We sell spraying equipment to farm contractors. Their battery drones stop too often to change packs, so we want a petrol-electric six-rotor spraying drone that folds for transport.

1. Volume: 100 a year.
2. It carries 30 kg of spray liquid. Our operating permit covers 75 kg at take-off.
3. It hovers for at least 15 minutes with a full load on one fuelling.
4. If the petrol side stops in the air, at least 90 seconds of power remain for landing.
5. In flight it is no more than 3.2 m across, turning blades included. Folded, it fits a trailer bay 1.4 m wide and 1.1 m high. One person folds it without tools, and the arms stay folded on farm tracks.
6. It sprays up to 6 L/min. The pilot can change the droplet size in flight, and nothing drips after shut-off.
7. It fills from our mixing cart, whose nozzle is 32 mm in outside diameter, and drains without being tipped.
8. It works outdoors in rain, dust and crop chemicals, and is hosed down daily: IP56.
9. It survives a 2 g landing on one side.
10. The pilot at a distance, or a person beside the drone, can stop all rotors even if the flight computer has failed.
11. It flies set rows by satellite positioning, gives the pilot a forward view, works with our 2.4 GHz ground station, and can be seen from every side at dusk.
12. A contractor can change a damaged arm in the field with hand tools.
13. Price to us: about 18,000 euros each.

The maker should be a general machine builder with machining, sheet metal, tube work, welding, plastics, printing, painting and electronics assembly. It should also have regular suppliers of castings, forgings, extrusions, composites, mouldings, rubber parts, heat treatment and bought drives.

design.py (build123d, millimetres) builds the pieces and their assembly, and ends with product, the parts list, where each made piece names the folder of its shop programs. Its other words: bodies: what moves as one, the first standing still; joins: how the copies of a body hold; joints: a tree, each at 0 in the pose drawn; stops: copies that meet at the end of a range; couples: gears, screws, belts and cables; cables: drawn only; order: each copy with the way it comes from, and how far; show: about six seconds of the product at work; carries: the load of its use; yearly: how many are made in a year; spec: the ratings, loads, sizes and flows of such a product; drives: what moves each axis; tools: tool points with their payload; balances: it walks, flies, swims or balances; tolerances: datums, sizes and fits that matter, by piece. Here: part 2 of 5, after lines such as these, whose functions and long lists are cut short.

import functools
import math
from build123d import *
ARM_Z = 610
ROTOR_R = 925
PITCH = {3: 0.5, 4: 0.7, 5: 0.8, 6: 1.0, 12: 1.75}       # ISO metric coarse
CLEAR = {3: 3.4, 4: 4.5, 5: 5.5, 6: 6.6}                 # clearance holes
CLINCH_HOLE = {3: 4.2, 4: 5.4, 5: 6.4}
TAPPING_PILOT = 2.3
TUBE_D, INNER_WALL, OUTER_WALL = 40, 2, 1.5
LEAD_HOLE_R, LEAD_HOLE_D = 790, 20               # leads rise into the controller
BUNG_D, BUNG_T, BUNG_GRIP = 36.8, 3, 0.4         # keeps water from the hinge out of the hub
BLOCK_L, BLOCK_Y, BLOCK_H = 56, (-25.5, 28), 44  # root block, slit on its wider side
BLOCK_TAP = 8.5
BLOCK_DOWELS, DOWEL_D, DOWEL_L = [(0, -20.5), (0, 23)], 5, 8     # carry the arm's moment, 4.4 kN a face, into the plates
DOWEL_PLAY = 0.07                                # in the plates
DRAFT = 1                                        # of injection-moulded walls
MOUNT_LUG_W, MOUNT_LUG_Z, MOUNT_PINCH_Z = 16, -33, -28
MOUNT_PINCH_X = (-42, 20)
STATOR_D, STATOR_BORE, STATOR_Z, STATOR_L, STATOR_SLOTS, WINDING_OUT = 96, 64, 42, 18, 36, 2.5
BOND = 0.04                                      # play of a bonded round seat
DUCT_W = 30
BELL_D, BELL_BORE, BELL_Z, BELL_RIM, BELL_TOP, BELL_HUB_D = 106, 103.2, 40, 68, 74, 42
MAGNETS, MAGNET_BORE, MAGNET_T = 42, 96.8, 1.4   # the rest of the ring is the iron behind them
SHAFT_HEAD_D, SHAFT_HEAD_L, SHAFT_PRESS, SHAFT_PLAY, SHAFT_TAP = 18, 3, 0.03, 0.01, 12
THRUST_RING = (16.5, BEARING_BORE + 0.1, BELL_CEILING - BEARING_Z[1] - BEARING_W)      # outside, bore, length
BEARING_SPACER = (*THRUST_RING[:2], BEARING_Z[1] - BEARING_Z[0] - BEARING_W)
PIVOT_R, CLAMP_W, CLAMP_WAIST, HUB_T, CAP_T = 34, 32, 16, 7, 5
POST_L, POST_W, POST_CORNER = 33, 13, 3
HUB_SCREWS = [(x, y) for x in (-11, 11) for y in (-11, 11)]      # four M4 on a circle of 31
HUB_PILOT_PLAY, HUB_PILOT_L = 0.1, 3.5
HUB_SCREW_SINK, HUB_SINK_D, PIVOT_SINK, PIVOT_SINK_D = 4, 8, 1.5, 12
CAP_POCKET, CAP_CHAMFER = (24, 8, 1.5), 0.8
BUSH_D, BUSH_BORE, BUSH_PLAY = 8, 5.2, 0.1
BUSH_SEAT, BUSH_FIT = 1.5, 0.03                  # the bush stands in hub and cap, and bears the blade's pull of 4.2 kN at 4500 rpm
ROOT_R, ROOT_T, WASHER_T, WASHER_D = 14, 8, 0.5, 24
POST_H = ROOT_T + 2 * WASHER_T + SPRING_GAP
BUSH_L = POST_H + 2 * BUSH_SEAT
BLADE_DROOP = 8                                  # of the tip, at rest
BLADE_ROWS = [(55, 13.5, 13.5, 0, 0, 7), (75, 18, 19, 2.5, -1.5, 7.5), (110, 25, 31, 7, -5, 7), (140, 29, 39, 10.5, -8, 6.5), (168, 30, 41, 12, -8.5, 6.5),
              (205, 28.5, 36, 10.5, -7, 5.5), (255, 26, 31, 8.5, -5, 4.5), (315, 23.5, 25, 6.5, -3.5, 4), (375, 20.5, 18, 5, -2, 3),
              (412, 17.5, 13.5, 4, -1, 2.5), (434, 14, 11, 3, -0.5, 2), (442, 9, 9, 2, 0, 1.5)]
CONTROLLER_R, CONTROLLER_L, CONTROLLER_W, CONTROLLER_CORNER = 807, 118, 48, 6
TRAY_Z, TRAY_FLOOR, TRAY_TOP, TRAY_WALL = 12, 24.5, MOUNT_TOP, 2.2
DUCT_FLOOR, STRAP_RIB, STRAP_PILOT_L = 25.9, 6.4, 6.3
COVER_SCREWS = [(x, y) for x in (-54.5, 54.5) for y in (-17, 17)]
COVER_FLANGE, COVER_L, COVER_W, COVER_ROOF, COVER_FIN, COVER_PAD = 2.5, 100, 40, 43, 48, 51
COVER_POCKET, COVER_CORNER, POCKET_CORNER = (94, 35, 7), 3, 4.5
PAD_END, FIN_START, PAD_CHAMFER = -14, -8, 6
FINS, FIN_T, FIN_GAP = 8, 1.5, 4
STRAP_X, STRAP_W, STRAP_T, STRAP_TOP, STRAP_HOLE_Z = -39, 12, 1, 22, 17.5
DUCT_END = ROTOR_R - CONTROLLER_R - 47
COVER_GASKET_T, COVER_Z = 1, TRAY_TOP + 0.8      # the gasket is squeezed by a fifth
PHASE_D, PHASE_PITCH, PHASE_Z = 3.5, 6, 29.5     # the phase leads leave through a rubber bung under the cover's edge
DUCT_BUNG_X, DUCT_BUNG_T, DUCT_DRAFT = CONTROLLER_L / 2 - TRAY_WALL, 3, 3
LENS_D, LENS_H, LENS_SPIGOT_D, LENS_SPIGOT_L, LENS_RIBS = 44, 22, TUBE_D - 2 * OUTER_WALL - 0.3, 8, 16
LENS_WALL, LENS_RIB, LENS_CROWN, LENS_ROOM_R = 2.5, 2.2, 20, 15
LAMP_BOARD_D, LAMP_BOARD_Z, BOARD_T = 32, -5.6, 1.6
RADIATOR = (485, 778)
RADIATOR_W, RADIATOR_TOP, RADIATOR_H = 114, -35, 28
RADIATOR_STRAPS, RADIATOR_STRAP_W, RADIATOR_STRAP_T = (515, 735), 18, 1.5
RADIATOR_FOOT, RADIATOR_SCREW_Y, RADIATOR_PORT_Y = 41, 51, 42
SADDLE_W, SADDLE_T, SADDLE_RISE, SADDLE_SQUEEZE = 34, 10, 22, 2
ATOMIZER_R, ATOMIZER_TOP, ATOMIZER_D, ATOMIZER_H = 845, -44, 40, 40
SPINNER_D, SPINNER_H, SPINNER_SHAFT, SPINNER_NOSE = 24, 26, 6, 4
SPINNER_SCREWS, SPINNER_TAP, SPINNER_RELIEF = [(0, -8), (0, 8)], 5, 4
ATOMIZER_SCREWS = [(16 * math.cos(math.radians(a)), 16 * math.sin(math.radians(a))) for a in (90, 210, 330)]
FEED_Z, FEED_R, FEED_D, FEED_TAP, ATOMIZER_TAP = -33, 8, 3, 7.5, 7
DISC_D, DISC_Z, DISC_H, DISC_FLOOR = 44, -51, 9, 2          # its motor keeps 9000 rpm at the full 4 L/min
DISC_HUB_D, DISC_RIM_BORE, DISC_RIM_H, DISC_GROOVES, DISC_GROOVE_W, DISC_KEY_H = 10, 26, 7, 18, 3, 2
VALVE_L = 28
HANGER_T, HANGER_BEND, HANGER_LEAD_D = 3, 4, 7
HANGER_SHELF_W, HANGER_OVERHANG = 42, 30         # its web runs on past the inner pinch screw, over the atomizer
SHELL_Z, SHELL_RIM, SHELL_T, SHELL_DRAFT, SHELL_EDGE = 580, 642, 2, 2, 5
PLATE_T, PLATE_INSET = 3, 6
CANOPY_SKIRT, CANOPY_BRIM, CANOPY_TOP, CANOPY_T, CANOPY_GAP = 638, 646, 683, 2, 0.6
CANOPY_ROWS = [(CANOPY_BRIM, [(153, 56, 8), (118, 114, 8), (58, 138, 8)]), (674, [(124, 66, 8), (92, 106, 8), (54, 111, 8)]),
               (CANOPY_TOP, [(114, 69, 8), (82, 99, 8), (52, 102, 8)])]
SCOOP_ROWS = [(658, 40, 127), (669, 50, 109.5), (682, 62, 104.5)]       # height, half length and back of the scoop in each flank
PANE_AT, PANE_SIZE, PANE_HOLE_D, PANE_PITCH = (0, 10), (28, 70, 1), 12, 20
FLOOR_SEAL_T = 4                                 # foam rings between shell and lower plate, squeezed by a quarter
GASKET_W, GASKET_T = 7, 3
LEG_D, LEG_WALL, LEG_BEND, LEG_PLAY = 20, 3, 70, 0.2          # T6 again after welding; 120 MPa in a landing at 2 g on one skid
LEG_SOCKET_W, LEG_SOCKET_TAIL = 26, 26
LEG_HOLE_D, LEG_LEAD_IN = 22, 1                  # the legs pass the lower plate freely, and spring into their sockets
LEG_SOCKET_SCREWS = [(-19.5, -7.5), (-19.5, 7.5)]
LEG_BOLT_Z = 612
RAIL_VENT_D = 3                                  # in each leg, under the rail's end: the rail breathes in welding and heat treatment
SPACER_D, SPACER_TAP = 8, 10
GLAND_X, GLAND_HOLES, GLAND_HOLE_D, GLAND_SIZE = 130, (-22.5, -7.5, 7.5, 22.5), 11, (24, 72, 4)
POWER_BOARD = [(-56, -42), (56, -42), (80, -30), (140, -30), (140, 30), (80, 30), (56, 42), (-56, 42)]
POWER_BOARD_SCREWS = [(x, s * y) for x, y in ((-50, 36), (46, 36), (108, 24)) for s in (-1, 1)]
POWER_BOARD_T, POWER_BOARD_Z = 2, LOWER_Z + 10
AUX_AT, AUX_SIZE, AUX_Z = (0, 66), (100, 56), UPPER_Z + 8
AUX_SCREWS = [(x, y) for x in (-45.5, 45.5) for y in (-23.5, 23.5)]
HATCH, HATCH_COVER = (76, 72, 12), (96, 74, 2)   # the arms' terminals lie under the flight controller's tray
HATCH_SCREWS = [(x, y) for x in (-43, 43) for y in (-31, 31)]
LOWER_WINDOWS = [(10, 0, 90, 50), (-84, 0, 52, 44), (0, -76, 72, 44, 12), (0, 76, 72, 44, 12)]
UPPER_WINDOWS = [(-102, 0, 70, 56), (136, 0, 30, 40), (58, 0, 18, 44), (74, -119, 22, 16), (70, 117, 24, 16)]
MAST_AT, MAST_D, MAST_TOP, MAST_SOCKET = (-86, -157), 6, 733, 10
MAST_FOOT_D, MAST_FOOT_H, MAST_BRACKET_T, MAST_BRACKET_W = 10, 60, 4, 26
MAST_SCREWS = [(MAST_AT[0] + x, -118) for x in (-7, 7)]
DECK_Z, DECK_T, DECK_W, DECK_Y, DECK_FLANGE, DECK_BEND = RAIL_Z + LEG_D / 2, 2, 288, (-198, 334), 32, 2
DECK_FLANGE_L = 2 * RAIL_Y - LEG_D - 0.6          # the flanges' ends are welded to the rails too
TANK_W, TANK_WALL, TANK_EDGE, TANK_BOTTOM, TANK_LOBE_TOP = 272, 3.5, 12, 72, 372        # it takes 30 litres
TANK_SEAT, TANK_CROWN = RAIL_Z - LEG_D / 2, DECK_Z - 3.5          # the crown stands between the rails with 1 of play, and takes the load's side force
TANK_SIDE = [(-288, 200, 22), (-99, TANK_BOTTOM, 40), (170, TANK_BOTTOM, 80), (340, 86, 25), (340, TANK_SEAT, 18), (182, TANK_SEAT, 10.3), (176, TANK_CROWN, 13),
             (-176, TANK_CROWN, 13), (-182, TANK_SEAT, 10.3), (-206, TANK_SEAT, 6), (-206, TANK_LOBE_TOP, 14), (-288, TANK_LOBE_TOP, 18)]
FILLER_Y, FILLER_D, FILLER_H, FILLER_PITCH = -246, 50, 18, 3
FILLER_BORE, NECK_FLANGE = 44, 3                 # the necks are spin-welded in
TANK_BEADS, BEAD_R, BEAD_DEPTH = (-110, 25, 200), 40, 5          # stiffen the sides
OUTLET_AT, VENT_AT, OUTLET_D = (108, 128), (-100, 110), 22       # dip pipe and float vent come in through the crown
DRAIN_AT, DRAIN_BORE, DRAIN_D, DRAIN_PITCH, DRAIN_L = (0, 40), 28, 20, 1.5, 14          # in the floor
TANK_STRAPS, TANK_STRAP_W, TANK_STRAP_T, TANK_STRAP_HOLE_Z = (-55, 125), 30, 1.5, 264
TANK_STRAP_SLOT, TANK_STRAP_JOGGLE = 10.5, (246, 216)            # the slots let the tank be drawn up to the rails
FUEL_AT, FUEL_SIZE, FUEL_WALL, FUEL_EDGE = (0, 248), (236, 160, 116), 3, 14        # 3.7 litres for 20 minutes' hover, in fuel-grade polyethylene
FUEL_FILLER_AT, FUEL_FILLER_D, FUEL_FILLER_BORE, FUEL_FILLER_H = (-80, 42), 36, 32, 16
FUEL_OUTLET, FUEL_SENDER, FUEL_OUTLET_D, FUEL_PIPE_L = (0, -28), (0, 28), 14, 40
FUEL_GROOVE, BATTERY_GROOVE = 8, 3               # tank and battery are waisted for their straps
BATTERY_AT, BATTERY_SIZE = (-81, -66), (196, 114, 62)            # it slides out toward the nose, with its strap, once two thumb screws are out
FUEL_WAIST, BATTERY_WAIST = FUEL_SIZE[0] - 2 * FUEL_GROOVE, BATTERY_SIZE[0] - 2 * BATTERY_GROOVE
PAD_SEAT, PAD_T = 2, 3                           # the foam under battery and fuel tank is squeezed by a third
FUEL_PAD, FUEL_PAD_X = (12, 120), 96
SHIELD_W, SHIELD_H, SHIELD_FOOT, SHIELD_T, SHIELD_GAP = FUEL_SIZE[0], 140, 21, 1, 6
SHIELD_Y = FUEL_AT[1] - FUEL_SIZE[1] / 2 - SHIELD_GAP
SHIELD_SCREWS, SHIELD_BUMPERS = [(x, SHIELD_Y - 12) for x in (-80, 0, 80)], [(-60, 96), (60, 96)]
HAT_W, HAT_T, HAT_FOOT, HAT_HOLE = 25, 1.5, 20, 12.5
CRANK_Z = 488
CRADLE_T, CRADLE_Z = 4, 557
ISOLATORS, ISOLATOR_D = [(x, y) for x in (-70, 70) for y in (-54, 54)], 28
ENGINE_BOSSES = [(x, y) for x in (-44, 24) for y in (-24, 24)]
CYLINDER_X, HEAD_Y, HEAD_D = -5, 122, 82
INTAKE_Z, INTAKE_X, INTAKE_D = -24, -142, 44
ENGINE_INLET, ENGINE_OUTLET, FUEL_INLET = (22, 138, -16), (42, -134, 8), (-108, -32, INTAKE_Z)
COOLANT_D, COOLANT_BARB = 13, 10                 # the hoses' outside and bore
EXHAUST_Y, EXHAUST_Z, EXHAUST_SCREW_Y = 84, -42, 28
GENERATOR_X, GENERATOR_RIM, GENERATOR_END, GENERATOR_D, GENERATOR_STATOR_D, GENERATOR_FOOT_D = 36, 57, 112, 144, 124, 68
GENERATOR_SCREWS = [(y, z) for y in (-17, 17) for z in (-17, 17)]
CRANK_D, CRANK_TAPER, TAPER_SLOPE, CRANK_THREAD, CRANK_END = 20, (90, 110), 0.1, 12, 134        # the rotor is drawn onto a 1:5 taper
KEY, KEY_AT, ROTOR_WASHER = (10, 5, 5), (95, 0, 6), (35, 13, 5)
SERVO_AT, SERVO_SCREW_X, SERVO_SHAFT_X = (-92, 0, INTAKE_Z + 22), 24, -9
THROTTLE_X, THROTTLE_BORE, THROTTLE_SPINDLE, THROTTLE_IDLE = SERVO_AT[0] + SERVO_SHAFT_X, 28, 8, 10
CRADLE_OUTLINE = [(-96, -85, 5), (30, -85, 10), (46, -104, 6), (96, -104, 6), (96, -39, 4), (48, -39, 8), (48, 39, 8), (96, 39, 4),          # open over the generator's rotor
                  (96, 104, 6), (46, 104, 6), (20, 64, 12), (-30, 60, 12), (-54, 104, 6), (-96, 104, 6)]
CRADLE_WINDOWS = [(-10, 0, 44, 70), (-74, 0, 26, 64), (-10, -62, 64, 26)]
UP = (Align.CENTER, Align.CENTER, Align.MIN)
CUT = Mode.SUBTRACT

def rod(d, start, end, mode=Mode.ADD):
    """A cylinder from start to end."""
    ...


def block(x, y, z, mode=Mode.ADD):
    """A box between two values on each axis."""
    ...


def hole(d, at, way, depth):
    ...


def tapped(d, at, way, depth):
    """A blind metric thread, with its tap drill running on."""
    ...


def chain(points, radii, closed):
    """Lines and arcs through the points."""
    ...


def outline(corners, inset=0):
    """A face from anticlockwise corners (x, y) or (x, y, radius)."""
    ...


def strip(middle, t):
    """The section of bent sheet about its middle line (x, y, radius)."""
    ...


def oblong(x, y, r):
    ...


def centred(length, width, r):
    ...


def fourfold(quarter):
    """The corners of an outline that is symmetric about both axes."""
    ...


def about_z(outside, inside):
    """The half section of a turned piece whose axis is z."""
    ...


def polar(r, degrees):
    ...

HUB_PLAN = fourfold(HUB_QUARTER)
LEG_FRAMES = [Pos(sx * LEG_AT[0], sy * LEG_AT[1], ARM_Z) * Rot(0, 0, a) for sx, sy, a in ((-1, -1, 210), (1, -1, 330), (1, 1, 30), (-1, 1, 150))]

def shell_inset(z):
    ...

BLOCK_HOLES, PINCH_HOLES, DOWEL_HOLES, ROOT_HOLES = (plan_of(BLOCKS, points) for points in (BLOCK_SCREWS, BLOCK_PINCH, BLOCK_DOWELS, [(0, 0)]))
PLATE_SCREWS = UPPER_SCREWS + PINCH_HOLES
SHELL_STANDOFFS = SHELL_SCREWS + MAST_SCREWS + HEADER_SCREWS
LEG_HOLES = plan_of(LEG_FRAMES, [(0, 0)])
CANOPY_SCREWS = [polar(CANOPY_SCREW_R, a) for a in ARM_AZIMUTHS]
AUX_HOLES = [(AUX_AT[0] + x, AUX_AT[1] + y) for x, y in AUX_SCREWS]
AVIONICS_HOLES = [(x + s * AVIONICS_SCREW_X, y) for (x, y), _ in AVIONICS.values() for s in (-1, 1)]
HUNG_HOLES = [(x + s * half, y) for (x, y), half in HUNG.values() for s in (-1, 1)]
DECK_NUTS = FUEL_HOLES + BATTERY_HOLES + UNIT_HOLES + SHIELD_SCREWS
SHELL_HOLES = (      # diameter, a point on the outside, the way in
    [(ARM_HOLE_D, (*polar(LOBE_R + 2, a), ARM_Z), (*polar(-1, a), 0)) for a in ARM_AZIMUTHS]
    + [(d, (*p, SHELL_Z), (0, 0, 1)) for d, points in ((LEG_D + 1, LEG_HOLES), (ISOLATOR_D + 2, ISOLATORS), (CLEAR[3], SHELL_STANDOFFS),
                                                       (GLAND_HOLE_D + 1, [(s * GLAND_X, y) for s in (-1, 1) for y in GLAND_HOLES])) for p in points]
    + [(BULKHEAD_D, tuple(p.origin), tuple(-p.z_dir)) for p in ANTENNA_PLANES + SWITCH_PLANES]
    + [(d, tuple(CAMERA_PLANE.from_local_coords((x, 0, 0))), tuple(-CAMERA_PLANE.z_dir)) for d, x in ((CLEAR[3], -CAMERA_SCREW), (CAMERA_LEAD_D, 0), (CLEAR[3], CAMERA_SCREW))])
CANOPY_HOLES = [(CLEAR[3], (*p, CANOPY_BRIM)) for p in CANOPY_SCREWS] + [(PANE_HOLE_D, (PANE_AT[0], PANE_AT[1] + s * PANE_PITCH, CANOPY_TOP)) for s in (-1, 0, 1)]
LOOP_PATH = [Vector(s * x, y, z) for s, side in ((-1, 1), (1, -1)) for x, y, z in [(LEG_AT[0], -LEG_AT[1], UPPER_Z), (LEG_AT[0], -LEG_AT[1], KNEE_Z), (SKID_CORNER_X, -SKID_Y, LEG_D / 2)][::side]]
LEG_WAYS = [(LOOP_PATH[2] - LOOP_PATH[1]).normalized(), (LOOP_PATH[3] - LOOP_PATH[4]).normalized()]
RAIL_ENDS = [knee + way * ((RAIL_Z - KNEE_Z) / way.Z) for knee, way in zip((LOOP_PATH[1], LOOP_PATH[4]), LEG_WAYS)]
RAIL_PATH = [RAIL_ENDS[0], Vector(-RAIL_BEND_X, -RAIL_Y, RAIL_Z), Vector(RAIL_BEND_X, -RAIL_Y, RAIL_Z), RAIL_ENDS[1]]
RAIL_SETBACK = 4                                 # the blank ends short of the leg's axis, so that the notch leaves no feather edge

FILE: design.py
def ring(outside, bore, length):
    with BuildPart() as p:
        with BuildSketch():
            Circle(outside / 2)
            Circle(bore / 2, mode=CUT)
        extrude(amount=length)
    return p.part


def make_thrust_ring():
    return ring(*THRUST_RING)


def make_bearing_spacer():
    return ring(*BEARING_SPACER)


def make_blade_bush():
    return ring(BUSH_D - BUSH_FIT, BUSH_BORE, BUSH_L)


def clamp_outline(waist):
    """Two round ears about the pivots, joined across the middle."""
    half, end = CLAMP_W / 2, PIVOT_R + CLAMP_W / 2
    if not waist:
        return centred(2 * end, CLAMP_W, half)
    return outline(fourfold([(end, half, half), (PIVOT_R - 13, half, 8), (PIVOT_R - 21, waist / 2, 8)]))


def make_blade_hub():
    """The lower jaw of the blade clamp; its post spaces the cap and stops the blades."""
    with BuildPart() as p:
        extrude(clamp_outline(0), HUB_T)
        extrude(Plane.XY.offset(HUB_T) * centred(POST_L, POST_W, POST_CORNER), POST_H)
        hole(SHAFT_HEAD_D + HUB_PILOT_PLAY, (0, 0, 0), (0, 0, 1), HUB_PILOT_L)
        for x, y in HUB_SCREWS:
            hole(CLEAR[4], (x, y, 0), (0, 0, 1), HUB_T)
            hole(HUB_SINK_D, (x, y, HUB_T), (0, 0, -1), HUB_SCREW_SINK)
        for s in (-1, 1):
            hole(5, (s * PIVOT_R, 0, 0), (0, 0, 1), HUB_T)
            hole(BUSH_D, (s * PIVOT_R, 0, HUB_T), (0, 0, -1), BUSH_SEAT)
    return p.part


def make_blade_cap():
    with BuildPart() as p:
        extrude(clamp_outline(CLAMP_WAIST), CAP_T)
        chamfer(p.faces().sort_by(Axis.Z)[-1].edges(), CAP_CHAMFER)
        extrude(Plane.XY.offset(CAP_T - CAP_POCKET[2]) * centred(*CAP_POCKET[:2], 3), CAP_T, mode=CUT)
        with Locations((-PIVOT_R, 0, CAP_T), (PIVOT_R, 0, CAP_T)):
            CounterBoreHole(BUSH_BORE / 2, PIVOT_SINK_D / 2, PIVOT_SINK)
        for s in (-1, 1):
            hole(BUSH_D, (s * PIVOT_R, 0, 0), (0, 0, 1), BUSH_SEAT)
    return p.part


def drafted(face, start, end, mode=Mode.ADD, taper=DRAFT):
    """A wall or core that narrows from the height start to the height end."""
    extrude(Plane.XY.offset(start) * face, abs(end - start), dir=(0, 0, math.copysign(1, end - start)), taper=taper, mode=mode)


def trough_outline():
    end, side, (boss_x, boss_y) = CONTROLLER_L / 2 - TRAY_WALL, CONTROLLER_W / 2 - TRAY_WALL, COVER_SCREWS[-1]
    return outline(fourfold([(end, boss_y - 3.6, 1), (boss_x - 3.6, boss_y - 3.6, 3), (boss_x - 3.6, side, 1)]))


def tray_room():
    """The trough for capacitors and plugs, the duct for the phase leads and the screws' pilot holes."""
    duct = DUCT_W / 2 - TRAY_WALL
    with BuildPart() as p:
        drafted(trough_outline(), TRAY_TOP, TRAY_FLOOR)
        drafted(oblong((COVER_SCREWS[-1][0], DUCT_END + 2), (-duct, duct), 0), TRAY_TOP, DUCT_FLOOR, taper=DUCT_DRAFT)
        for x, y in COVER_SCREWS:
            drafted(Pos(x, y) * Face(Wire.make_circle(TAPPING_PILOT / 2 + 0.1)), TRAY_TOP, TRAY_FLOOR)
    return p.part


def tray_body():
    """Rides on the tube with its end walls and a rib; its duct tucks in under the motor."""
    under, lead, inset = TRAY_FLOOR - TRAY_WALL, Pos(LEAD_HOLE_R - CONTROLLER_R, 0), TRAY_WALL + 0.1
    with BuildPart() as p:
        drafted(centred(CONTROLLER_L, CONTROLLER_W, CONTROLLER_CORNER), TRAY_TOP, TRAY_Z)
        drafted(oblong((CONTROLLER_L / 2 - 2, DUCT_END), (-DUCT_W / 2, DUCT_W / 2), 0), TRAY_TOP, DUCT_FLOOR - TRAY_WALL)
        drafted(centred(CONTROLLER_L - 2 * inset, CONTROLLER_W - 2 * inset, CONTROLLER_CORNER - inset), TRAY_Z, under, CUT)
        drafted(Pos(STRAP_X, 0) * centred(STRAP_W + 1, CONTROLLER_W + 2, 0), TRAY_Z, under, CUT)
        drafted(Pos(STRAP_X, 0) * centred(STRAP_RIB, TUBE_D, 0), under, TRAY_Z)
        drafted(lead * Face(Wire.make_circle(LEAD_HOLE_D / 2 + 1 + TRAY_WALL)), under, TRAY_Z + 1)
        drafted(lead * Face(Wire.make_circle(LEAD_HOLE_D / 2 + 1)), TRAY_Z, TRAY_FLOOR, CUT)
        hole(TUBE_D, (-CONTROLLER_L, 0, 0), (1, 0, 0), 2 * CONTROLLER_L)
        add(tray_room(), mode=CUT)
    return p.part


def make_controller_tray():
    with BuildPart() as p:
        add(tray_body())
        for s in (-1, 1):
            hole(TAPPING_PILOT, (STRAP_X, s * TUBE_D / 2, STRAP_HOLE_Z), (0, -s, 0), STRAP_PILOT_L)
    return p.part


def make_cover_gasket():
    with BuildPart() as p:
        with BuildSketch():
            add(centred(CONTROLLER_L, CONTROLLER_W, CONTROLLER_CORNER))
            add(trough_outline(), mode=CUT)
            with Locations(COVER_SCREWS):
                Circle(1.5, mode=CUT)
        extrude(amount=COVER_GASKET_T)
    return p.part


def make_duct_bung():
    """Shuts the duct round the phase leads; it is cut larger than the duct all round."""
    top, grip = DUCT_W / 2 - TRAY_WALL, BUNG_GRIP / 2
    foot = top - (TRAY_TOP - DUCT_FLOOR) * math.tan(math.radians(DUCT_DRAFT))
    with BuildPart() as p:
        with BuildSketch():
            add(outline([(-foot, DUCT_FLOOR), (foot, DUCT_FLOOR), (top, TRAY_TOP), (-top, TRAY_TOP)], -grip))
            with Locations([(k * PHASE_PITCH, PHASE_Z) for k in (-1, 0, 1)]):
                Circle(PHASE_D / 2 - grip, mode=CUT)
        extrude(amount=DUCT_BUNG_T)
    return p.part


FIN_GAPS = [(k - (FINS - 2) / 2) * (FIN_T + FIN_GAP) for k in range(FINS - 1)]


def make_controller_cover():
    """The heat sink of the speed controller, whose board is potted in its pocket."""
    pad = COVER_PAD - TRAY_TOP
    with BuildPart() as p:
        extrude(centred(CONTROLLER_L, CONTROLLER_W, CONTROLLER_CORNER), COVER_FLANGE)
        extrude(centred(COVER_L, COVER_W, COVER_CORNER), pad)
        extrude(Plane.XZ * outline([(-COVER_L / 2, pad - PAD_CHAMFER), (PAD_CHAMFER - COVER_L / 2, pad), (-COVER_L / 2, pad)]), COVER_W, both=True, mode=CUT)
        block((PAD_END, COVER_L), (-COVER_W, COVER_W), (COVER_FIN - TRAY_TOP, COVER_PAD), CUT)
        block((PAD_END, FIN_START), (-COVER_W, COVER_W), (COVER_ROOF - TRAY_TOP, COVER_PAD), CUT)
        for y in FIN_GAPS:
            block((FIN_START, COVER_L), (y - FIN_GAP / 2, y + FIN_GAP / 2), (COVER_ROOF - TRAY_TOP, COVER_PAD), CUT)
        extrude(centred(*COVER_POCKET[:2], POCKET_CORNER), COVER_POCKET[2], mode=CUT)
        for x, y in COVER_SCREWS:
            hole(CLEAR[3], (x, y, 0), (0, 0, 1), COVER_FLANGE)
    return p.part


STRAP_R = (TUBE_D + STRAP_T) / 2
CONTROLLER_STRAP = [(-STRAP_R, STRAP_TOP, 0), (-STRAP_R, -STRAP_R, STRAP_R), (STRAP_R, -STRAP_R, STRAP_R), (STRAP_R, STRAP_TOP, 0)]


def make_controller_strap():
    with BuildPart() as p:
        extrude(Plane.YZ * strip(CONTROLLER_STRAP, STRAP_T), STRAP_W / 2, both=True)
        hole(CLEAR[3], (0, -TUBE_D, STRAP_HOLE_Z), (0, 1, 0), 2 * TUBE_D)
    return p.part


def lens_room():
    """The hollow of the lens; the lamp board lies against its step."""
    seat, step, roof = LAMP_BOARD_D / 2 + 0.2, LAMP_BOARD_Z + BOARD_T, LENS_CROWN - LENS_WALL
    with BuildPart() as p:
        revolve(Plane.XZ * outline([(0, -LENS_SPIGOT_L), (seat + 0.1, -LENS_SPIGOT_L), (seat, step), (LENS_ROOM_R, step), (LENS_ROOM_R - 0.5, roof, 12 - LENS_WALL), (0, roof)]), Axis.Z)
    return p.part


def make_lamp_lens():
    """A ribbed dome that closes the tube's end."""
    r, spigot, dome = LENS_D / 2, LENS_SPIGOT_D / 2, LENS_ROOM_R + LENS_WALL
    tip = LENS_RIB / 2 - (LENS_H + 1) * math.tan(math.radians(DRAFT))
    with BuildPart() as rib:
        extrude(Plane.XZ * outline([(7, 1), (r - 0.6, 1), (r - 1.6, LENS_H, 12), (7.5, LENS_H)]), LENS_RIB, both=True)
        extrude(Plane.YZ * outline([(-LENS_RIB / 2, 0), (LENS_RIB / 2, 0), (tip, LENS_H + 1), (-tip, LENS_H + 1)]), r, mode=Mode.INTERSECT)
    with BuildPart() as p:
        revolve(Plane.XZ * outline([(0, -LENS_SPIGOT_L), (spigot - 0.12, -LENS_SPIGOT_L), (spigot, 0), (r, 0), (r - 0.04, 2), (dome, 2), (dome - 0.5, LENS_CROWN, 12),
                                    (4.5, LENS_CROWN), (4, LENS_CROWN + 0.6), (0, LENS_CROWN + 0.6)]), Axis.Z)
        with PolarLocations(0, LENS_RIBS, 180 / LENS_RIBS):
            add(rib.part)
        add(lens_room(), mode=CUT)
    return p.part


def make_lamp_board():
    with BuildPart() as p:
        Cylinder(LAMP_BOARD_D / 2, BOARD_T, align=UP)
    return p.part


# ================================================================ radiator straps and atomizers
def radiator_strap_line():
    """Feet on the radiator, and legs that run tangent into the arc over the tube."""
    r, z, bend = (TUBE_D + RADIATOR_STRAP_T) / 2, RADIATOR_TOP + RADIATOR_STRAP_T / 2, 1.5 * RADIATOR_STRAP_T
    touch = math.atan2(z, RADIATOR_FOOT) + math.acos(r / math.hypot(RADIATOR_FOOT, z))
    return [(-RADIATOR_W / 2, z, 0), (-RADIATOR_FOOT, z, bend), (0, r / math.sin(touch), r), (RADIATOR_FOOT, z, bend), (RADIATOR_W / 2, z, 0)]


def make_radiator_strap():
    with BuildPart() as p:
        extrude(Plane.YZ * strip(radiator_strap_line(), RADIATOR_STRAP_T), RADIATOR_STRAP_W / 2, both=True)
        for s in (-1, 1):
            hole(CLEAR[4], (0, s * RADIATOR_SCREW_Y, RADIATOR_TOP), (0, 0, 1), RADIATOR_STRAP_T)
    return p.part


def make_radiator_saddle():
    with BuildPart() as p:
        with BuildSketch():
            add(oblong((-SADDLE_W / 2, SADDLE_W / 2), (RADIATOR_TOP, RADIATOR_TOP + SADDLE_RISE), 1))
            with Locations((0, SADDLE_SQUEEZE)):
                Circle(TUBE_D / 2, mode=CUT)
        extrude(amount=SADDLE_T)
    return p.part


HANGER_WEB = (MOUNT_PINCH_X[0] - HANGER_OVERHANG, MOUNT_PINCH_X[1] + 8)
HANGER_X = ATOMIZER_R - ROTOR_R
HANGER_LINE = [(-HANGER_SHELF_W / 2, ATOMIZER_TOP + HANGER_T / 2, 0), ((MOUNT_LUG_W + HANGER_T) / 2, ATOMIZER_TOP + HANGER_T / 2, HANGER_BEND + HANGER_T / 2),
               ((MOUNT_LUG_W + HANGER_T) / 2, MOUNT_PINCH_Z + 5, 0)]
HANGER_HOLES = [(CLEAR[3], HANGER_X + x, y) for x, y in ATOMIZER_SCREWS + SPINNER_SCREWS] + [(HANGER_LEAD_D, HANGER_X, 0)]


def hanger_shelf():
    """The flat shelf that the atomizer hangs from."""
    half, edge = HANGER_SHELF_W / 2, MOUNT_LUG_W / 2 - HANGER_BEND
    return outline([(HANGER_X - half, -half, 8), (MOUNT_PINCH_X[0] - 8, -half, 8), (0, -8, 10), (HANGER_WEB[1], -8, 3), (HANGER_WEB[1], edge),
                    (HANGER_WEB[0], edge), (HANGER_WEB[0], edge - 2, 1), (HANGER_WEB[0] - 3, edge - 2, 1), (HANGER_WEB[0] - 3, half, 2), (HANGER_X - half, half, 8)])


def make_atomizer_hanger():
    with BuildPart() as p:
        extrude(Plane.XY.offset(ATOMIZER_TOP) * hanger_shelf(), HANGER_T)
        web = [(MOUNT_LUG_W / 2 - HANGER_BEND - 1, *HANGER_LINE[0][1:]), *HANGER_LINE[1:]]
        extrude(Plane.YZ.offset(HANGER_WEB[0]) * strip(web, HANGER_T), HANGER_WEB[1] - HANGER_WEB[0])
        for d, x, y in HANGER_HOLES:
            hole(d, (x, y, ATOMIZER_TOP), (0, 0, 1), HANGER_T)
        for x in MOUNT_PINCH_X:
            hole(CLEAR[4], (x, 0, MOUNT_PINCH_Z), (0, 1, 0), MOUNT_LUG_W)
    return p.part


ATOMIZER_OUTSIDE = [(ATOMIZER_D / 2 - 1, -ATOMIZER_H), (ATOMIZER_D / 2, 1 - ATOMIZER_H), (ATOMIZER_D / 2, -0.5), (ATOMIZER_D / 2 - 0.5, 0)]
ATOMIZER_INSIDE = [(SPINNER_SHAFT / 2 + 0.5, -ATOMIZER_H), (SPINNER_SHAFT / 2 + 0.5, -SPINNER_H - 0.2), (SPINNER_D / 2 + 0.05, -SPINNER_H - 0.2),
                   (SPINNER_D / 2 + 0.05, -0.5), (SPINNER_D / 2 + 0.55, 0)]


def make_atomizer_housing():
    """Shields the sealed motor, and leads the liquid from the valve's port down onto the disc."""
    with BuildPart() as p:
        revolve(about_z(ATOMIZER_OUTSIDE, ATOMIZER_INSIDE), Axis.Z)
        for x, y in ATOMIZER_SCREWS:
            tapped(3, (x, y, 0), (0, 0, -1), ATOMIZER_TAP)
        hole(6, (-ATOMIZER_D / 2, 0, FEED_Z), (1, 0, 0), FEED_TAP)
        hole(6 - PITCH[6], (-ATOMIZER_D / 2, 0, FEED_Z), (1, 0, 0), ATOMIZER_D / 2 - FEED_R + 2)
        with Locations(Plane.YZ.offset(2 - FEED_R) * Pos(0, FEED_Z)):
            Cone(2.5, 0, 1.5, align=UP, mode=CUT)         # drill point
        rod(FEED_D, (-FEED_R, 0, -ATOMIZER_H), (-FEED_R, 0, FEED_Z), CUT)
    return p.part


def make_atomizer_disc():
    """A dish with a grooved rim; the slot across its hub takes the flats of the shaft, and a lock nut holds it on."""
    r = DISC_D / 2
    with BuildPart() as p:
        revolve(about_z([(r, 0), (r, DISC_RIM_H), (DISC_RIM_BORE / 2, DISC_RIM_H), (DISC_RIM_BORE / 2, DISC_FLOOR), (DISC_HUB_D / 2, DISC_FLOOR), (DISC_HUB_D / 2, DISC_H)],
                        [(SPINNER_NOSE / 2 + 0.05, 0), (SPINNER_NOSE / 2 + 0.05, DISC_H)]), Axis.Z)
        with BuildSketch(Plane.XY.offset(DISC_FLOOR)):
            with PolarLocations(r, DISC_GROOVES):
                Rectangle(DISC_D - DISC_RIM_BORE + 2, DISC_GROOVE_W)
        extrude(amount=DISC_H, mode=CUT)
        block((-r, r), (-SPINNER_NOSE / 2 - 0.1, SPINNER_NOSE / 2 + 0.1), (DISC_H - DISC_KEY_H, DISC_H), CUT)
    return p.part


# ================================================================ hub
def hub_plate(holes, windows, dowel_hole):
    with BuildPart() as p:
        with BuildSketch():
            add(outline(HUB_PLAN, PLATE_INSET))
            for d, points in [(CLEAR[4], PLATE_SCREWS), (dowel_hole, DOWEL_HOLES), *holes]:
                with Locations(points):
                    Circle(d / 2, mode=CUT)
            for x, y, length, width, *corner in windows:
                with Locations((x, y)):
                    RectangleRounded(length, width, *corner or [6], mode=CUT)
        extrude(amount=PLATE_T)
    return p.part


def make_lower_plate(dowel_hole=DOWEL_D + DOWEL_PLAY):
    holes = [(CLEAR[6], ISOLATORS), (LEG_HOLE_D, LEG_HOLES), (CLINCH_HOLE[3], SHELL_STANDOFFS + POWER_BOARD_SCREWS)]
    return hub_plate(holes, [(s * GLAND_X, 0, GLAND_HOLE_D + 4, 2 * GLAND_HOLES[-1] + GLAND_HOLE_D + 4) for s in (-1, 1)] + LOWER_WINDOWS, dowel_hole)


def make_upper_plate(dowel_hole=DOWEL_D + DOWEL_PLAY):
    holes = [(CLINCH_HOLE[3], CANOPY_SCREWS + AUX_HOLES + HATCH_SCREWS), (CLINCH_HOLE[4], ROOT_HOLES), (CLEAR[3], AVIONICS_HOLES)]
    return hub_plate(holes, UPPER_WINDOWS + [(0, 0, *HATCH)], dowel_hole)


def make_flight_tray():
    with BuildPart() as p:
        with BuildSketch():
            add(centred(*HATCH_COVER[:2], 5))
            with Locations(HATCH_SCREWS):
                Circle(CLEAR[3] / 2, mode=CUT)
        extrude(amount=HATCH_COVER[2])
    return p.part


def leg_socket_outline():
    half = LEG_SOCKET_W / 2
    return outline([(-LEG_SOCKET_TAIL, -half, 3), (half, -half, half), (half, half, half), (-LEG_SOCKET_TAIL, half, 3)])

def make_leg_socket():
    with BuildPart() as p:
        extrude(leg_socket_outline(), BLOCK_H / 2, both=True)
        hole(LEG_D + LEG_PLAY, (0, 0, -BLOCK_H / 2), (0, 0, 1), BLOCK_H)
        chamfer(p.faces().sort_by(Axis.Z)[0].inner_wires()[0].edges(), LEG_LEAD_IN)
        for x, y in LEG_SOCKET_SCREWS:
            for s in (-1, 1):
                tapped(4, (x, y, s * BLOCK_H / 2), (0, 0, -s), BLOCK_TAP)
        hole(5, (0, 0, LEG_BOLT_Z - ARM_Z), (-1, 0, 0), LEG_SOCKET_TAIL)
        hole(5.2, (0, 0, LEG_BOLT_Z - ARM_Z), (1, 0, 0), LEG_SOCKET_W / 2)
    return p.part


def make_spacer():
    with BuildPart() as p:
        Cylinder(SPACER_D / 2, BLOCK_H)
        for s in (-1, 1):
            tapped(4, (0, 0, s * BLOCK_H / 2), (0, 0, -s), SPACER_TAP)
    return p.part


@functools.cache
def shell_body(wall, top=SHELL_RIM):
    """The hub's tub as a solid: its outside, or with wall the room inside it."""
    with BuildPart() as p:
        loft([Plane.XY.offset(z) * outline(HUB_PLAN, shell_inset(z) + wall) for z in (SHELL_Z + wall, top)], ruled=True)
        fillet(p.faces().sort_by(Axis.Z)[0].edges(), SHELL_EDGE - wall)
    return p.part


def make_hub_shell():
    with BuildPart() as p:
        add(shell_body(0))
        add(shell_body(SHELL_T, SHELL_RIM + 1), mode=CUT)
        for d, at, way in SHELL_HOLES:
            hole(d, Vector(at) - Vector(way), way, 9)
    return p.part


@functools.cache
def canopy_body(wall, foot=CANOPY_SKIRT):
    """The faceted canopy as a solid: its outside, or with wall the room under it."""
    out = wall - CANOPY_GAP - CANOPY_T
    with BuildPart() as p:
        loft([Plane.XY.offset(z) * outline(HUB_PLAN, out - (CANOPY_BRIM - z) * 0.07) for z in (foot, CANOPY_BRIM - wall)], ruled=True)
        fillet(p.faces().sort_by(Axis.Z)[-1].edges(), 3 - wall)
        loft([Plane.XY.offset(z - wall) * outline(fourfold(quarter), 0.5 * wall) for z, quarter in CANOPY_ROWS], ruled=True)
        for side in (Rot(), Rot(0, 0, 180)):
            rows = [(z - wall, x + 0.4 * wall, y - 0.6 * wall) for z, x, y in SCOOP_ROWS]
            loft([side * Pos(0, 0, z) * outline([(-x, y, 8), (x, y, 8), (x + 40, y + 40), (-x - 40, y + 40)]) for z, x, y in rows], ruled=True, mode=CUT)
    return p.part


def make_canopy():
    with BuildPart() as p:
        add(canopy_body(0))
        add(canopy_body(CANOPY_T, CANOPY_SKIRT - 1), mode=CUT)
        for d, at in CANOPY_HOLES:
            hole(d, at, (0, 0, -1), CANOPY_T)
    return p.part


def make_canopy_gasket():
    with BuildPart() as p:
        with BuildSketch():
            add(outline(HUB_PLAN))
            add(outline(HUB_PLAN, GASKET_W), mode=CUT)
        extrude(amount=GASKET_T)
    return p.part


def make_isolator_seal():
    return ring(ISOLATOR_D + 14, ISOLATOR_D + 2, FLOOR_SEAL_T)


def make_leg_seal():
    return ring(LEG_D + 7, LEG_D - 0.4, FLOOR_SEAL_T)


def make_status_window():
    with BuildPart() as p:
        extrude(centred(*PANE_SIZE[:2], 2), PANE_SIZE[2])
    return p.part


def make_lead_gland():
    """The leads are sealed into its holes with neutral silicone."""
    with BuildPart() as p:
        with BuildSketch():
            add(centred(*GLAND_SIZE[:2], 6))
            with Locations([(0, y) for y in GLAND_HOLES]):
                Circle(GLAND_HOLE_D / 2, mode=CUT)
        extrude(amount=GLAND_SIZE[2])
    return p.part


def bare_board(shape, screws, t):
    with BuildPart() as p:
        with BuildSketch():
            add(shape)
            with Locations(screws):
                Circle(1.6, mode=CUT)
        extrude(amount=t)
    return p.part


def make_power_board():
    return bare_board(outline(POWER_BOARD), POWER_BOARD_SCREWS, POWER_BOARD_T)


def make_auxiliary_board():
    return bare_board(centred(*AUX_SIZE, 0), AUX_SCREWS, BOARD_T)


def make_mast_bracket():
    """Its origin lies under the mast."""
    half, reach = MAST_BRACKET_W / 2, MAST_SCREWS[0][1] - MAST_AT[1]
    with BuildPart() as p:
        with BuildSketch():
            add(oblong((-half, half), (-9, reach + 6), 5))
            Circle(CLEAR[4] / 2, mode=CUT)
            with Locations([(x - MAST_AT[0], reach) for x, _ in MAST_SCREWS]):
                Circle(CLEAR[3] / 2, mode=CUT)
        extrude(amount=MAST_BRACKET_T)
    return p.part


MAST_FOOT_OUTSIDE = [(MAST_FOOT_D / 2, 0), (MAST_FOOT_D / 2, MAST_FOOT_H - 3), (MAST_FOOT_D / 2 - 1, MAST_FOOT_H)]


def make_mast_foot():
    with BuildPart() as p:
        revolve(about_z(MAST_FOOT_OUTSIDE, [(0, 0), (0, MAST_FOOT_H)]), Axis.Z)
        tapped(4, (0, 0, 0), (0, 0, 1), SPACER_TAP)
        hole(MAST_D + 0.1, (0, 0, MAST_FOOT_H), (0, 0, -1), 2 * MAST_SOCKET)
    return p.part


MAST_Z = SHELL_Z + MAST_FOOT_H - 2 * MAST_SOCKET
MAST_L = MAST_TOP + MAST_SOCKET - 3 - MAST_Z


def make_mast():
    with BuildPart() as p:
        Cylinder(MAST_D / 2, MAST_L, align=UP)
    return p.part


def make_engine_cradle():
    with BuildPart() as p:
        with BuildSketch():
            add(outline(CRADLE_OUTLINE))
            for d, points in ((CLEAR[6], ISOLATORS + ENGINE_BOSSES), (CLEAR[4], HUNG_HOLES)):
                with Locations(points):
                    Circle(d / 2, mode=CUT)
            for x, y, length, width in CRADLE_WINDOWS:
                with Locations((x, y)):
                    RectangleRounded(length, width, 8, mode=CUT)
        extrude(amount=CRADLE_T)
    return p.part


# ================================================================ landing gear, deck and tanks
def bent_tube(points):
    path = chain(points, [0] + [LEG_BEND] * (len(points) - 2) + [0], False)
    with BuildPart() as p:
        with BuildSketch(Plane(points[0], z_dir=points[1] - points[0])):
            Circle(LEG_D / 2)
            Circle(LEG_D / 2 - LEG_WALL, mode=CUT)
        sweep(path=path)
    return p.part


LEG_BOLT_HOLES = [((f * Pos(-LEG_D / 2, 0, LEG_BOLT_Z - ARM_Z)).position, f.x_axis.direction) for f in LEG_FRAMES[:2]]
RAIL_WAYS = [(RAIL_PATH[1] - RAIL_PATH[0]).normalized(), (RAIL_PATH[2] - RAIL_PATH[3]).normalized()]
RAIL_BLANK = [RAIL_PATH[0] + RAIL_WAYS[0] * RAIL_SETBACK, *RAIL_PATH[1:3], RAIL_PATH[3] + RAIL_WAYS[1] * RAIL_SETBACK]


def rail_vent(end, leg, rail):
    """Where the rail's axis meets the leg's outside, and the way square into the leg."""
    across = rail - leg * rail.dot(leg)
    return end + rail * (LEG_D / 2 / across.length), -across.normalized()


RAIL_VENTS = [rail_vent(*joint) for joint in zip(RAIL_ENDS, LEG_WAYS, RAIL_WAYS)]


def make_landing_loop():
    """One tube gives two legs and a skid; its upright ends plug into the hub."""
    with BuildPart() as p:
        add(bent_tube(LOOP_PATH))
        for at, way in LEG_BOLT_HOLES:
            hole(5.2, at - way, way, LEG_D + 2)
        for at, way in RAIL_VENTS:
            hole(RAIL_VENT_D, at - way, way, LEG_D / 2)
    return p.part


def make_cross_rail():
    with BuildPart() as p:
        add(bent_tube(RAIL_BLANK))
        for end, way in zip(RAIL_ENDS, LEG_WAYS):
            hole(LEG_D, end - way * LEG_D, way, 2 * LEG_D)
    return p.part


DECK_LINE = [(-(DECK_W - DECK_T) / 2, DECK_T - DECK_FLANGE, 0), (-(DECK_W - DECK_T) / 2, DECK_T / 2, DECK_BEND + DECK_T / 2),
             ((DECK_W - DECK_T) / 2, DECK_T / 2, DECK_BEND + DECK_T / 2), ((DECK_W - DECK_T) / 2, DECK_T - DECK_FLANGE, 0)]
DECK_END_W = DECK_W - 2 * (DECK_T + DECK_BEND + 1)
DECK_WINDOWS = [(-48, 276, 72, 72), (48, 276, 72, 72), (26, -140, 76, 60), (-48, 95, 48, 76), (90, -10, 80, 64)]
DECK_PORTS, DECK_PORT_D = (OUTLET_AT, VENT_AT), OUTLET_D + 10


def make_deck():
    """A channel welded across the rails; the spray tank hangs from its flanges."""
    with BuildPart() as p:
        extrude(Plane.XZ * strip(DECK_LINE, DECK_T), DECK_FLANGE_L / 2, both=True)
        extrude(oblong((-DECK_END_W / 2, DECK_END_W / 2), DECK_Y, 5), DECK_T)
        for d, points in ((CLINCH_HOLE[4], DECK_NUTS), (DECK_PORT_D, DECK_PORTS)):
            for x, y in points:
                hole(d, (x, y, 0), (0, 0, 1), DECK_T)
        for y in TANK_STRAPS:
            hole(CLINCH_HOLE[5], (-DECK_W, y, TANK_STRAP_HOLE_Z - DECK_Z), (1, 0, 0), 2 * DECK_W)
        for x, y, length, width in DECK_WINDOWS:
            extrude(Pos(x, y) * centred(length, width, 12), DECK_T, mode=CUT)
    return p.part


TANK_STRAP_X = ((DECK_W + TANK_STRAP_T) / 2, (TANK_W + TANK_STRAP_T) / 2)        # on the deck's flange, and on the tank's side
TANK_STRAP_SIDE = [(TANK_STRAP_X[1], TANK_BOTTOM - TANK_STRAP_T / 2, TANK_EDGE + TANK_STRAP_T / 2), (TANK_STRAP_X[1], TANK_STRAP_JOGGLE[1], 2.5 * TANK_STRAP_T),
                   (TANK_STRAP_X[0], TANK_STRAP_JOGGLE[0], 2.5 * TANK_STRAP_T), (TANK_STRAP_X[0], TANK_STRAP_HOLE_Z + 13, 0)]
TANK_STRAP_LINE = [(-x, z, r) for x, z, r in TANK_STRAP_SIDE[::-1]] + TANK_STRAP_SIDE


def make_tank_strap():
    """Hugs the tank's sides and edges, so that the load only pulls on it."""
    with BuildPart() as p:
        extrude(Plane.XZ * strip(TANK_STRAP_LINE, TANK_STRAP_T), TANK_STRAP_W / 2, both=True)
        with BuildSketch(Plane.YZ):
            with Locations((0, TANK_STRAP_HOLE_Z)):
                SlotOverall(TANK_STRAP_SLOT, CLEAR[5], rotation=90)
        extrude(amount=DECK_W, both=True, mode=CUT)
    return p.part


def hat_line(width, height):
    x, low, high, r = (width + HAT_T) / 2, HAT_T / 2, height + HAT_T / 2, 1.5 * HAT_T
    return [(-width / 2 - HAT_FOOT, low, 0), (-x, low, r), (-x, high, r), (x, high, r), (x, low, r), (width / 2 + HAT_FOOT, low, 0)]


def hat_strap(width, height):
    with BuildPart() as p:
        extrude(Plane.XZ * strip(hat_line(width, height), HAT_T), HAT_W / 2, both=True)
        for s in (-1, 1):
            hole(CLEAR[4], (s * (width / 2 + HAT_HOLE), 0, 0), (0, 0, 1), HAT_T)
    return p.part


def make_fuel_strap():
    return hat_strap(FUEL_WAIST, FUEL_SIZE[2] + PAD_SEAT)


def make_battery_strap():
    return hat_strap(BATTERY_WAIST, BATTERY_SIZE[2] + PAD_SEAT)


def make_battery_pad():
    with BuildPart() as p:
        extrude(centred(BATTERY_WAIST - 16, BATTERY_SIZE[1] - 18, 6), PAD_T)
    return p.part


def make_fuel_tank_pad():
    with BuildPart() as p:
        extrude(centred(*FUEL_PAD, 4), PAD_T)
    return p.part


SHIELD_LINE = [(SHIELD_Y - SHIELD_FOOT, SHIELD_T / 2, 0), (SHIELD_Y - SHIELD_T / 2, SHIELD_T / 2, 2.5 * SHIELD_T), (SHIELD_Y - SHIELD_T / 2, SHIELD_H, 0)]
SHIELD_CORNER = 16


def make_heat_shield():
    """A bright wall between engine bay and fuel tank; it leans on the tank with two bumpers."""
    with BuildPart() as p:
        extrude(Plane.YZ * strip(SHIELD_LINE, SHIELD_T), SHIELD_W / 2, both=True)
        fillet(p.faces().sort_by(Axis.Z)[-1].edges().filter_by(Axis.Y), SHIELD_CORNER)
        for x, y in SHIELD_SCREWS:
            hole(CLEAR[4], (x, y, 0), (0, 0, 1), SHIELD_T)
    return p.part


@functools.cache
def spray_tank_body(wall):
    """The tank as a solid: its outside, or with wall the room inside it."""
    with BuildPart() as p:
        extrude(Plane.YZ * outline(TANK_SIDE, wall), TANK_W / 2 - wall, both=True)
        sides = p.faces().sort_by(Axis.X)
        fillet(sides[0].edges() + sides[-1].edges(), TANK_EDGE - wall)
        with Locations([(s * (TANK_W / 2 + BEAD_R - BEAD_DEPTH), y) for y in TANK_BEADS for s in (-1, 1)]):
            Cylinder(BEAD_R + wall, TANK_LOBE_TOP, align=UP, mode=CUT)
    return p.part


def make_spray_tank():
    with BuildPart() as p:
        add(spray_tank_body(0))
        add(spray_tank_body(TANK_WALL), mode=CUT)
        hole(FILLER_BORE, (0, FILLER_Y, TANK_LOBE_TOP), (0, 0, -1), 2 * TANK_WALL)
        for at in DECK_PORTS:
            hole(OUTLET_D, (*at, TANK_CROWN), (0, 0, -1), 2 * TANK_WALL)
        hole(DRAIN_BORE, (*DRAIN_AT, TANK_BOTTOM), (0, 0, 1), 2 * TANK_WALL)
    return p.part


@functools.cache
def fuel_tank_body(wall):
    length, width, height = FUEL_SIZE
    plan = fourfold([(FUEL_WAIST / 2, HAT_W / 2 + 1, 2), (length / 2, HAT_W / 2 + 1 + FUEL_GROOVE, 18), (length / 2, width / 2, 22)])
    with BuildPart() as p:
        extrude(Plane.XY.offset(wall) * outline(plan, wall), height - 2 * wall)
        ends = p.faces().sort_by(Axis.Z)
        fillet(ends[0].edges() + ends[-1].edges(), FUEL_EDGE - wall)
    return p.part


def make_fuel_tank():
    with BuildPart() as p:
        add(fuel_tank_body(0))
        add(fuel_tank_body(FUEL_WALL), mode=CUT)
        hole(FUEL_FILLER_BORE, (*FUEL_FILLER_AT, FUEL_SIZE[2]), (0, 0, -1), 2 * FUEL_WALL)
        for at in (FUEL_OUTLET, FUEL_SENDER):
            hole(FUEL_OUTLET_D, (*at, FUEL_SIZE[2]), (0, 0, -1), 2 * FUEL_WALL)
    return p.part


# ================================================================ bought units
def make_stator():
    """36 teeth with their coils, on a laminated ring."""
    foot, shoe = STATOR_BORE / 2 + 3.5, STATOR_D / 2 - 1.5
    with BuildPart() as p:
        with BuildSketch():
            Circle(STATOR_D / 2)
            Circle(STATOR_BORE / 2, mode=CUT)
            with PolarLocations(STATOR_D / 2, STATOR_SLOTS, 180 / STATOR_SLOTS):
                Rectangle(3, 2, mode=CUT)
        extrude(amount=STATOR_L)
        with BuildSketch(Plane.XY.offset(-WINDING_OUT)):
            with PolarLocations((foot + shoe - 0.5) / 2, STATOR_SLOTS):
                Rectangle(shoe - foot - 0.5, 5.6)
        extrude(amount=STATOR_L + 2 * WINDING_OUT)
    return p.part


def make_magnet_ring():
    with BuildPart() as p:
        with BuildSketch():
            Circle((BELL_BORE - BOND) / 2)
            Circle(MAGNET_BORE / 2, mode=CUT)
            with PolarLocations(MAGNET_BORE / 2, MAGNETS):
                Rectangle(2 * MAGNET_T, 1.2, mode=CUT)
        extrude(amount=STATOR_L + 2)
    return p.part


def aerofoil(row, hand):
    r, lead, trail, high, low, t = row
    droop = BLADE_DROOP * (r - BLADE_ROWS[0][0]) / (BLADE_ROWS[-1][0] - BLADE_ROWS[0][0])
    nose, tail = Vector(r - PIVOT_R, hand * lead, high - droop), Vector(r - PIVOT_R, -hand * trail, low - droop)
    camber = 0.03 * (lead + trail) * min(1, (r - BLADE_ROWS[0][0]) / 80)
    stations = [(1, 0.1), (0.8, 0.45), (0.55, 0.83), (0.3, 1), (0.12, 0.83), (0.03, 0.47)]          # share of the chord, share of the thickness
    top, bottom = ([nose + (tail - nose) * u + Vector(0, 0, 4 * camber * u * (1 - u) + s * max(share * t / 2, 0.3)) for u, share in stations] for s in (1, -1))
    points = top + [nose] + bottom[::-1]
    return Face(Wire([Edge.make_spline(points, parameters=[0, 3, 6, 9, 11.5, 13, 14, 15, 16.5, 19, 22, 25, 28]), Edge.make_line(points[-1], points[0])]))


def blade(hand):
    neck = BLADE_ROWS[0][0] - PIVOT_R + 3
    with BuildPart() as p:
        loft([aerofoil(row, hand) for row in BLADE_ROWS])
        extrude(outline([(-ROOT_R, -ROOT_R, ROOT_R), (neck, -ROOT_R), (neck, ROOT_R), (-ROOT_R, ROOT_R, ROOT_R)]), ROOT_T / 2, both=True)
        hole(BUSH_D + BUSH_PLAY, (0, 0, -ROOT_T), (0, 0, 1), 2 * ROOT_T)
    return p.part


def make_blade_ccw():
    return blade(1)


def make_blade_cw():
    return blade(-1)


def make_speed_controller():
    """The board, with its transistors against the cover's roof, and its capacitors and the sockets of its sealed plugs below."""
    length, width, depth = COVER_POCKET
    with BuildPart() as p:
        extrude(Plane.XY.offset(2) * centred(length - 2, width - 1, 4), BOARD_T)
        with Locations((8, 0, 2 + BOARD_T)):
            with GridLocations(11, 15, 6, 2):
                Box(9, 11, depth - 2 - BOARD_T, align=UP)
        block((-42, -32), (-5, 5), (2, 5))
        for s in (-1, 1):
            rod(10, (20, s * 13, -2.8), (44, s * 13, -2.8))
        block((2, 8), (-9, 9), (-5, 2))
        block((26, 32), (-9, 9), (-7, 2))
    return p.part


def make_radiator():
    """Flat tubes between two headers; its origin lies on the arm's tube axis, over its inner end."""
    length, half, bottom = RADIATOR[1] - RADIATOR[0], RADIATOR_W / 2, RADIATOR_TOP - RADIATOR_H
    with BuildPart() as p:
        for x in ((0, 20), (length - 20, length)):
            extrude(Plane.XY.offset(bottom) * oblong(x, (-half, half), 4), RADIATOR_H)
        for s in (-1, 1):
            block((18, length - 18), (s * (half - 3), s * half), (bottom, RADIATOR_TOP))
            rod(COOLANT_BARB, (0, s * RADIATOR_PORT_Y, RADIATOR_TOP - 10), (-10, s * RADIATOR_PORT_Y, RADIATOR_TOP - 10))
            block((length / 2 - 22, length / 2 + 2), (s * (half - 10), s * half), (RADIATOR_TOP - 2, RADIATOR_TOP))
        with Locations((length / 2, 0, RADIATOR_TOP - RADIATOR_H / 2)):
            with GridLocations(1, 8.8, 1, 12):
                Box(length - 36, 2.4, RADIATOR_H - 4)
            with GridLocations(36, 1, 6, 1):
                Box(1, RADIATOR_W - 2, RADIATOR_H / 2)
        for r in RADIATOR_STRAPS:
            x = r - RADIATOR[0]
            block((x - 10, x + 10), (-half, half), (RADIATOR_TOP - 8, RADIATOR_TOP))
            for s in (-1, 1):
                hole(4, (x, s * RADIATOR_SCREW_Y, RADIATOR_TOP), (0, 0, -1), 7.5)
    return p.part


def make_atomizer_motor():
    with BuildPart() as p:
        rod(SPINNER_D, (0, 0, -SPINNER_H), (0, 0, 0))
        rod(17, (0, 0, 4 - SPINNER_H), (0, 0, -7), CUT)
        rod(SPINNER_SHAFT + 0.05, (0, 0, -SPINNER_H), (0, 0, -2), CUT)
        rod(HANGER_LEAD_D - 0.4, (0, 0, 0), (0, 0, SPINNER_RELIEF))        # moulded strain relief of its lead
        for x, y in SPINNER_SCREWS:
            hole(3, (x, y, 0), (0, 0, -1), SPINNER_TAP)
    return p.part


def make_atomizer_rotor():
    shoulder = DISC_Z + DISC_H - DISC_KEY_H
    with BuildPart() as p:
        rod(SPINNER_SHAFT, (0, 0, shoulder), (0, 0, -2.1))
        rod(16.4, (0, 0, 4.1 - SPINNER_H), (0, 0, -7.1))
        for s in (-1, 1):
            block((-SPINNER_SHAFT, SPINNER_SHAFT), (s * SPINNER_NOSE / 2, s * SPINNER_SHAFT), (shoulder, shoulder + DISC_KEY_H + 1), CUT)
        rod(SPINNER_NOSE, (0, 0, DISC_Z - 6.5), (0, 0, shoulder))
    return p.part


def make_drip_valve():
    with BuildPart() as p:
        rod(6, (0, 0, -6), (0, 0, VALVE_L))
        with BuildSketch():
            RegularPolygon(6, 6, major_radius=False)
        extrude(amount=VALVE_L / 2)
        hole(3, (0, 0, -6), (0, 0, 1), VALVE_L + 6)
    return p.part


def make_engine():
    """Crankcase, two water-jacketed cylinders with their heads, and the carburettor."""
    with BuildPart() as p:
        rod(84, (-58, 0, 0), (32, 0, 0))
        rod(66, (32, 0, 0), (GENERATOR_X, 0, 0))
        for s in (-1, 1):
            rod(72, (CYLINDER_X, 0, 0), (CYLINDER_X, s * (HEAD_Y - 18), 0))
            rod(HEAD_D, (CYLINDER_X, s * (HEAD_Y - 18), 0), (CYLINDER_X, s * HEAD_Y, 0))
            rod(46, (CYLINDER_X, s * HEAD_Y, 0), (CYLINDER_X, s * (HEAD_Y + 4), 0))
            rod(18, (CYLINDER_X, s * HEAD_Y, 0), (CYLINDER_X, s * (HEAD_Y + 24), 0))
            for k in range(6):
                x, z = polar(32, 60 * k)
                rod(9, (CYLINDER_X + x, s * HEAD_Y, z), (CYLINDER_X + x, s * (HEAD_Y + 4), z))
            block((CYLINDER_X - 15, CYLINDER_X + 15), (s * (EXHAUST_Y - 34), s * (EXHAUST_Y + 34)), (EXHAUST_Z, -20))
            for y in (-EXHAUST_SCREW_Y, EXHAUST_SCREW_Y):
                hole(5, (CYLINDER_X, s * EXHAUST_Y + y, EXHAUST_Z), (0, 0, 1), 12)
        rod(COOLANT_BARB, (CYLINDER_X + 22, 4 - HEAD_Y, 12), ENGINE_OUTLET)
        rod(COOLANT_BARB, (ENGINE_INLET[0], HEAD_Y - 4, ENGINE_INLET[2]), ENGINE_INLET)
        for x, y in ENGINE_BOSSES:
            rod(15, (x, y, 0), (x, y, CRADLE_Z - CRANK_Z))
            hole(6, (x, y, CRADLE_Z - CRANK_Z), (0, 0, -1), 15)
        block((INTAKE_X + 18, -56), (-22, 22), (INTAKE_Z - 22, INTAKE_Z + 22))
        rod(INTAKE_D, (INTAKE_X, 0, INTAKE_Z), (INTAKE_X + 18, 0, INTAKE_Z))
        rod(5, (FUEL_INLET[0], 0, INTAKE_Z), FUEL_INLET)
        hole(THROTTLE_BORE, (INTAKE_X, 0, INTAKE_Z), (1, 0, 0), 66)
        hole(THROTTLE_SPINDLE + 0.06, (THROTTLE_X, 0, SERVO_AT[2]), (0, 0, -1), 41)
        rod(CRANK_D + 0.06, (-46, 0, 0), (GENERATOR_X, 0, 0), CUT)
        rod(58, (-26, 0, 0), (16, 0, 0), CUT)
        for y, z in GENERATOR_SCREWS:
            hole(5, (GENERATOR_X, y, z), (-1, 0, 0), 14)
        for s in (-1, 1):
            hole(3, (SERVO_AT[0] + s * SERVO_SCREW_X, 0, SERVO_AT[2]), (0, 0, -1), 7)
    return p.part


def on_taper(x):
    return x, CRANK_D / 2 - TAPER_SLOPE * (x - CRANK_TAPER[0])


def make_crankshaft():
    with BuildPart() as p:
        revolve(outline([(-45, 0), (CRANK_END, 0), (CRANK_END, CRANK_THREAD / 2), (CRANK_TAPER[1], CRANK_THREAD / 2), *[on_taper(x) for x in CRANK_TAPER[::-1]], (-45, CRANK_D / 2)]), Axis.X)
        rod(56, (-25.9, 0, 0), (-15, 0, 0))
        rod(56, (5, 0, 0), (15.9, 0, 0))
        block((KEY_AT[0], KEY_AT[0] + KEY[0]), (-KEY[1] / 2, KEY[1] / 2), (KEY_AT[2], CRANK_D), CUT)
    return p.part


def make_key():
    with BuildPart() as p:
        Box(*KEY, align=(Align.MIN, Align.CENTER, Align.MIN))
    return p.part
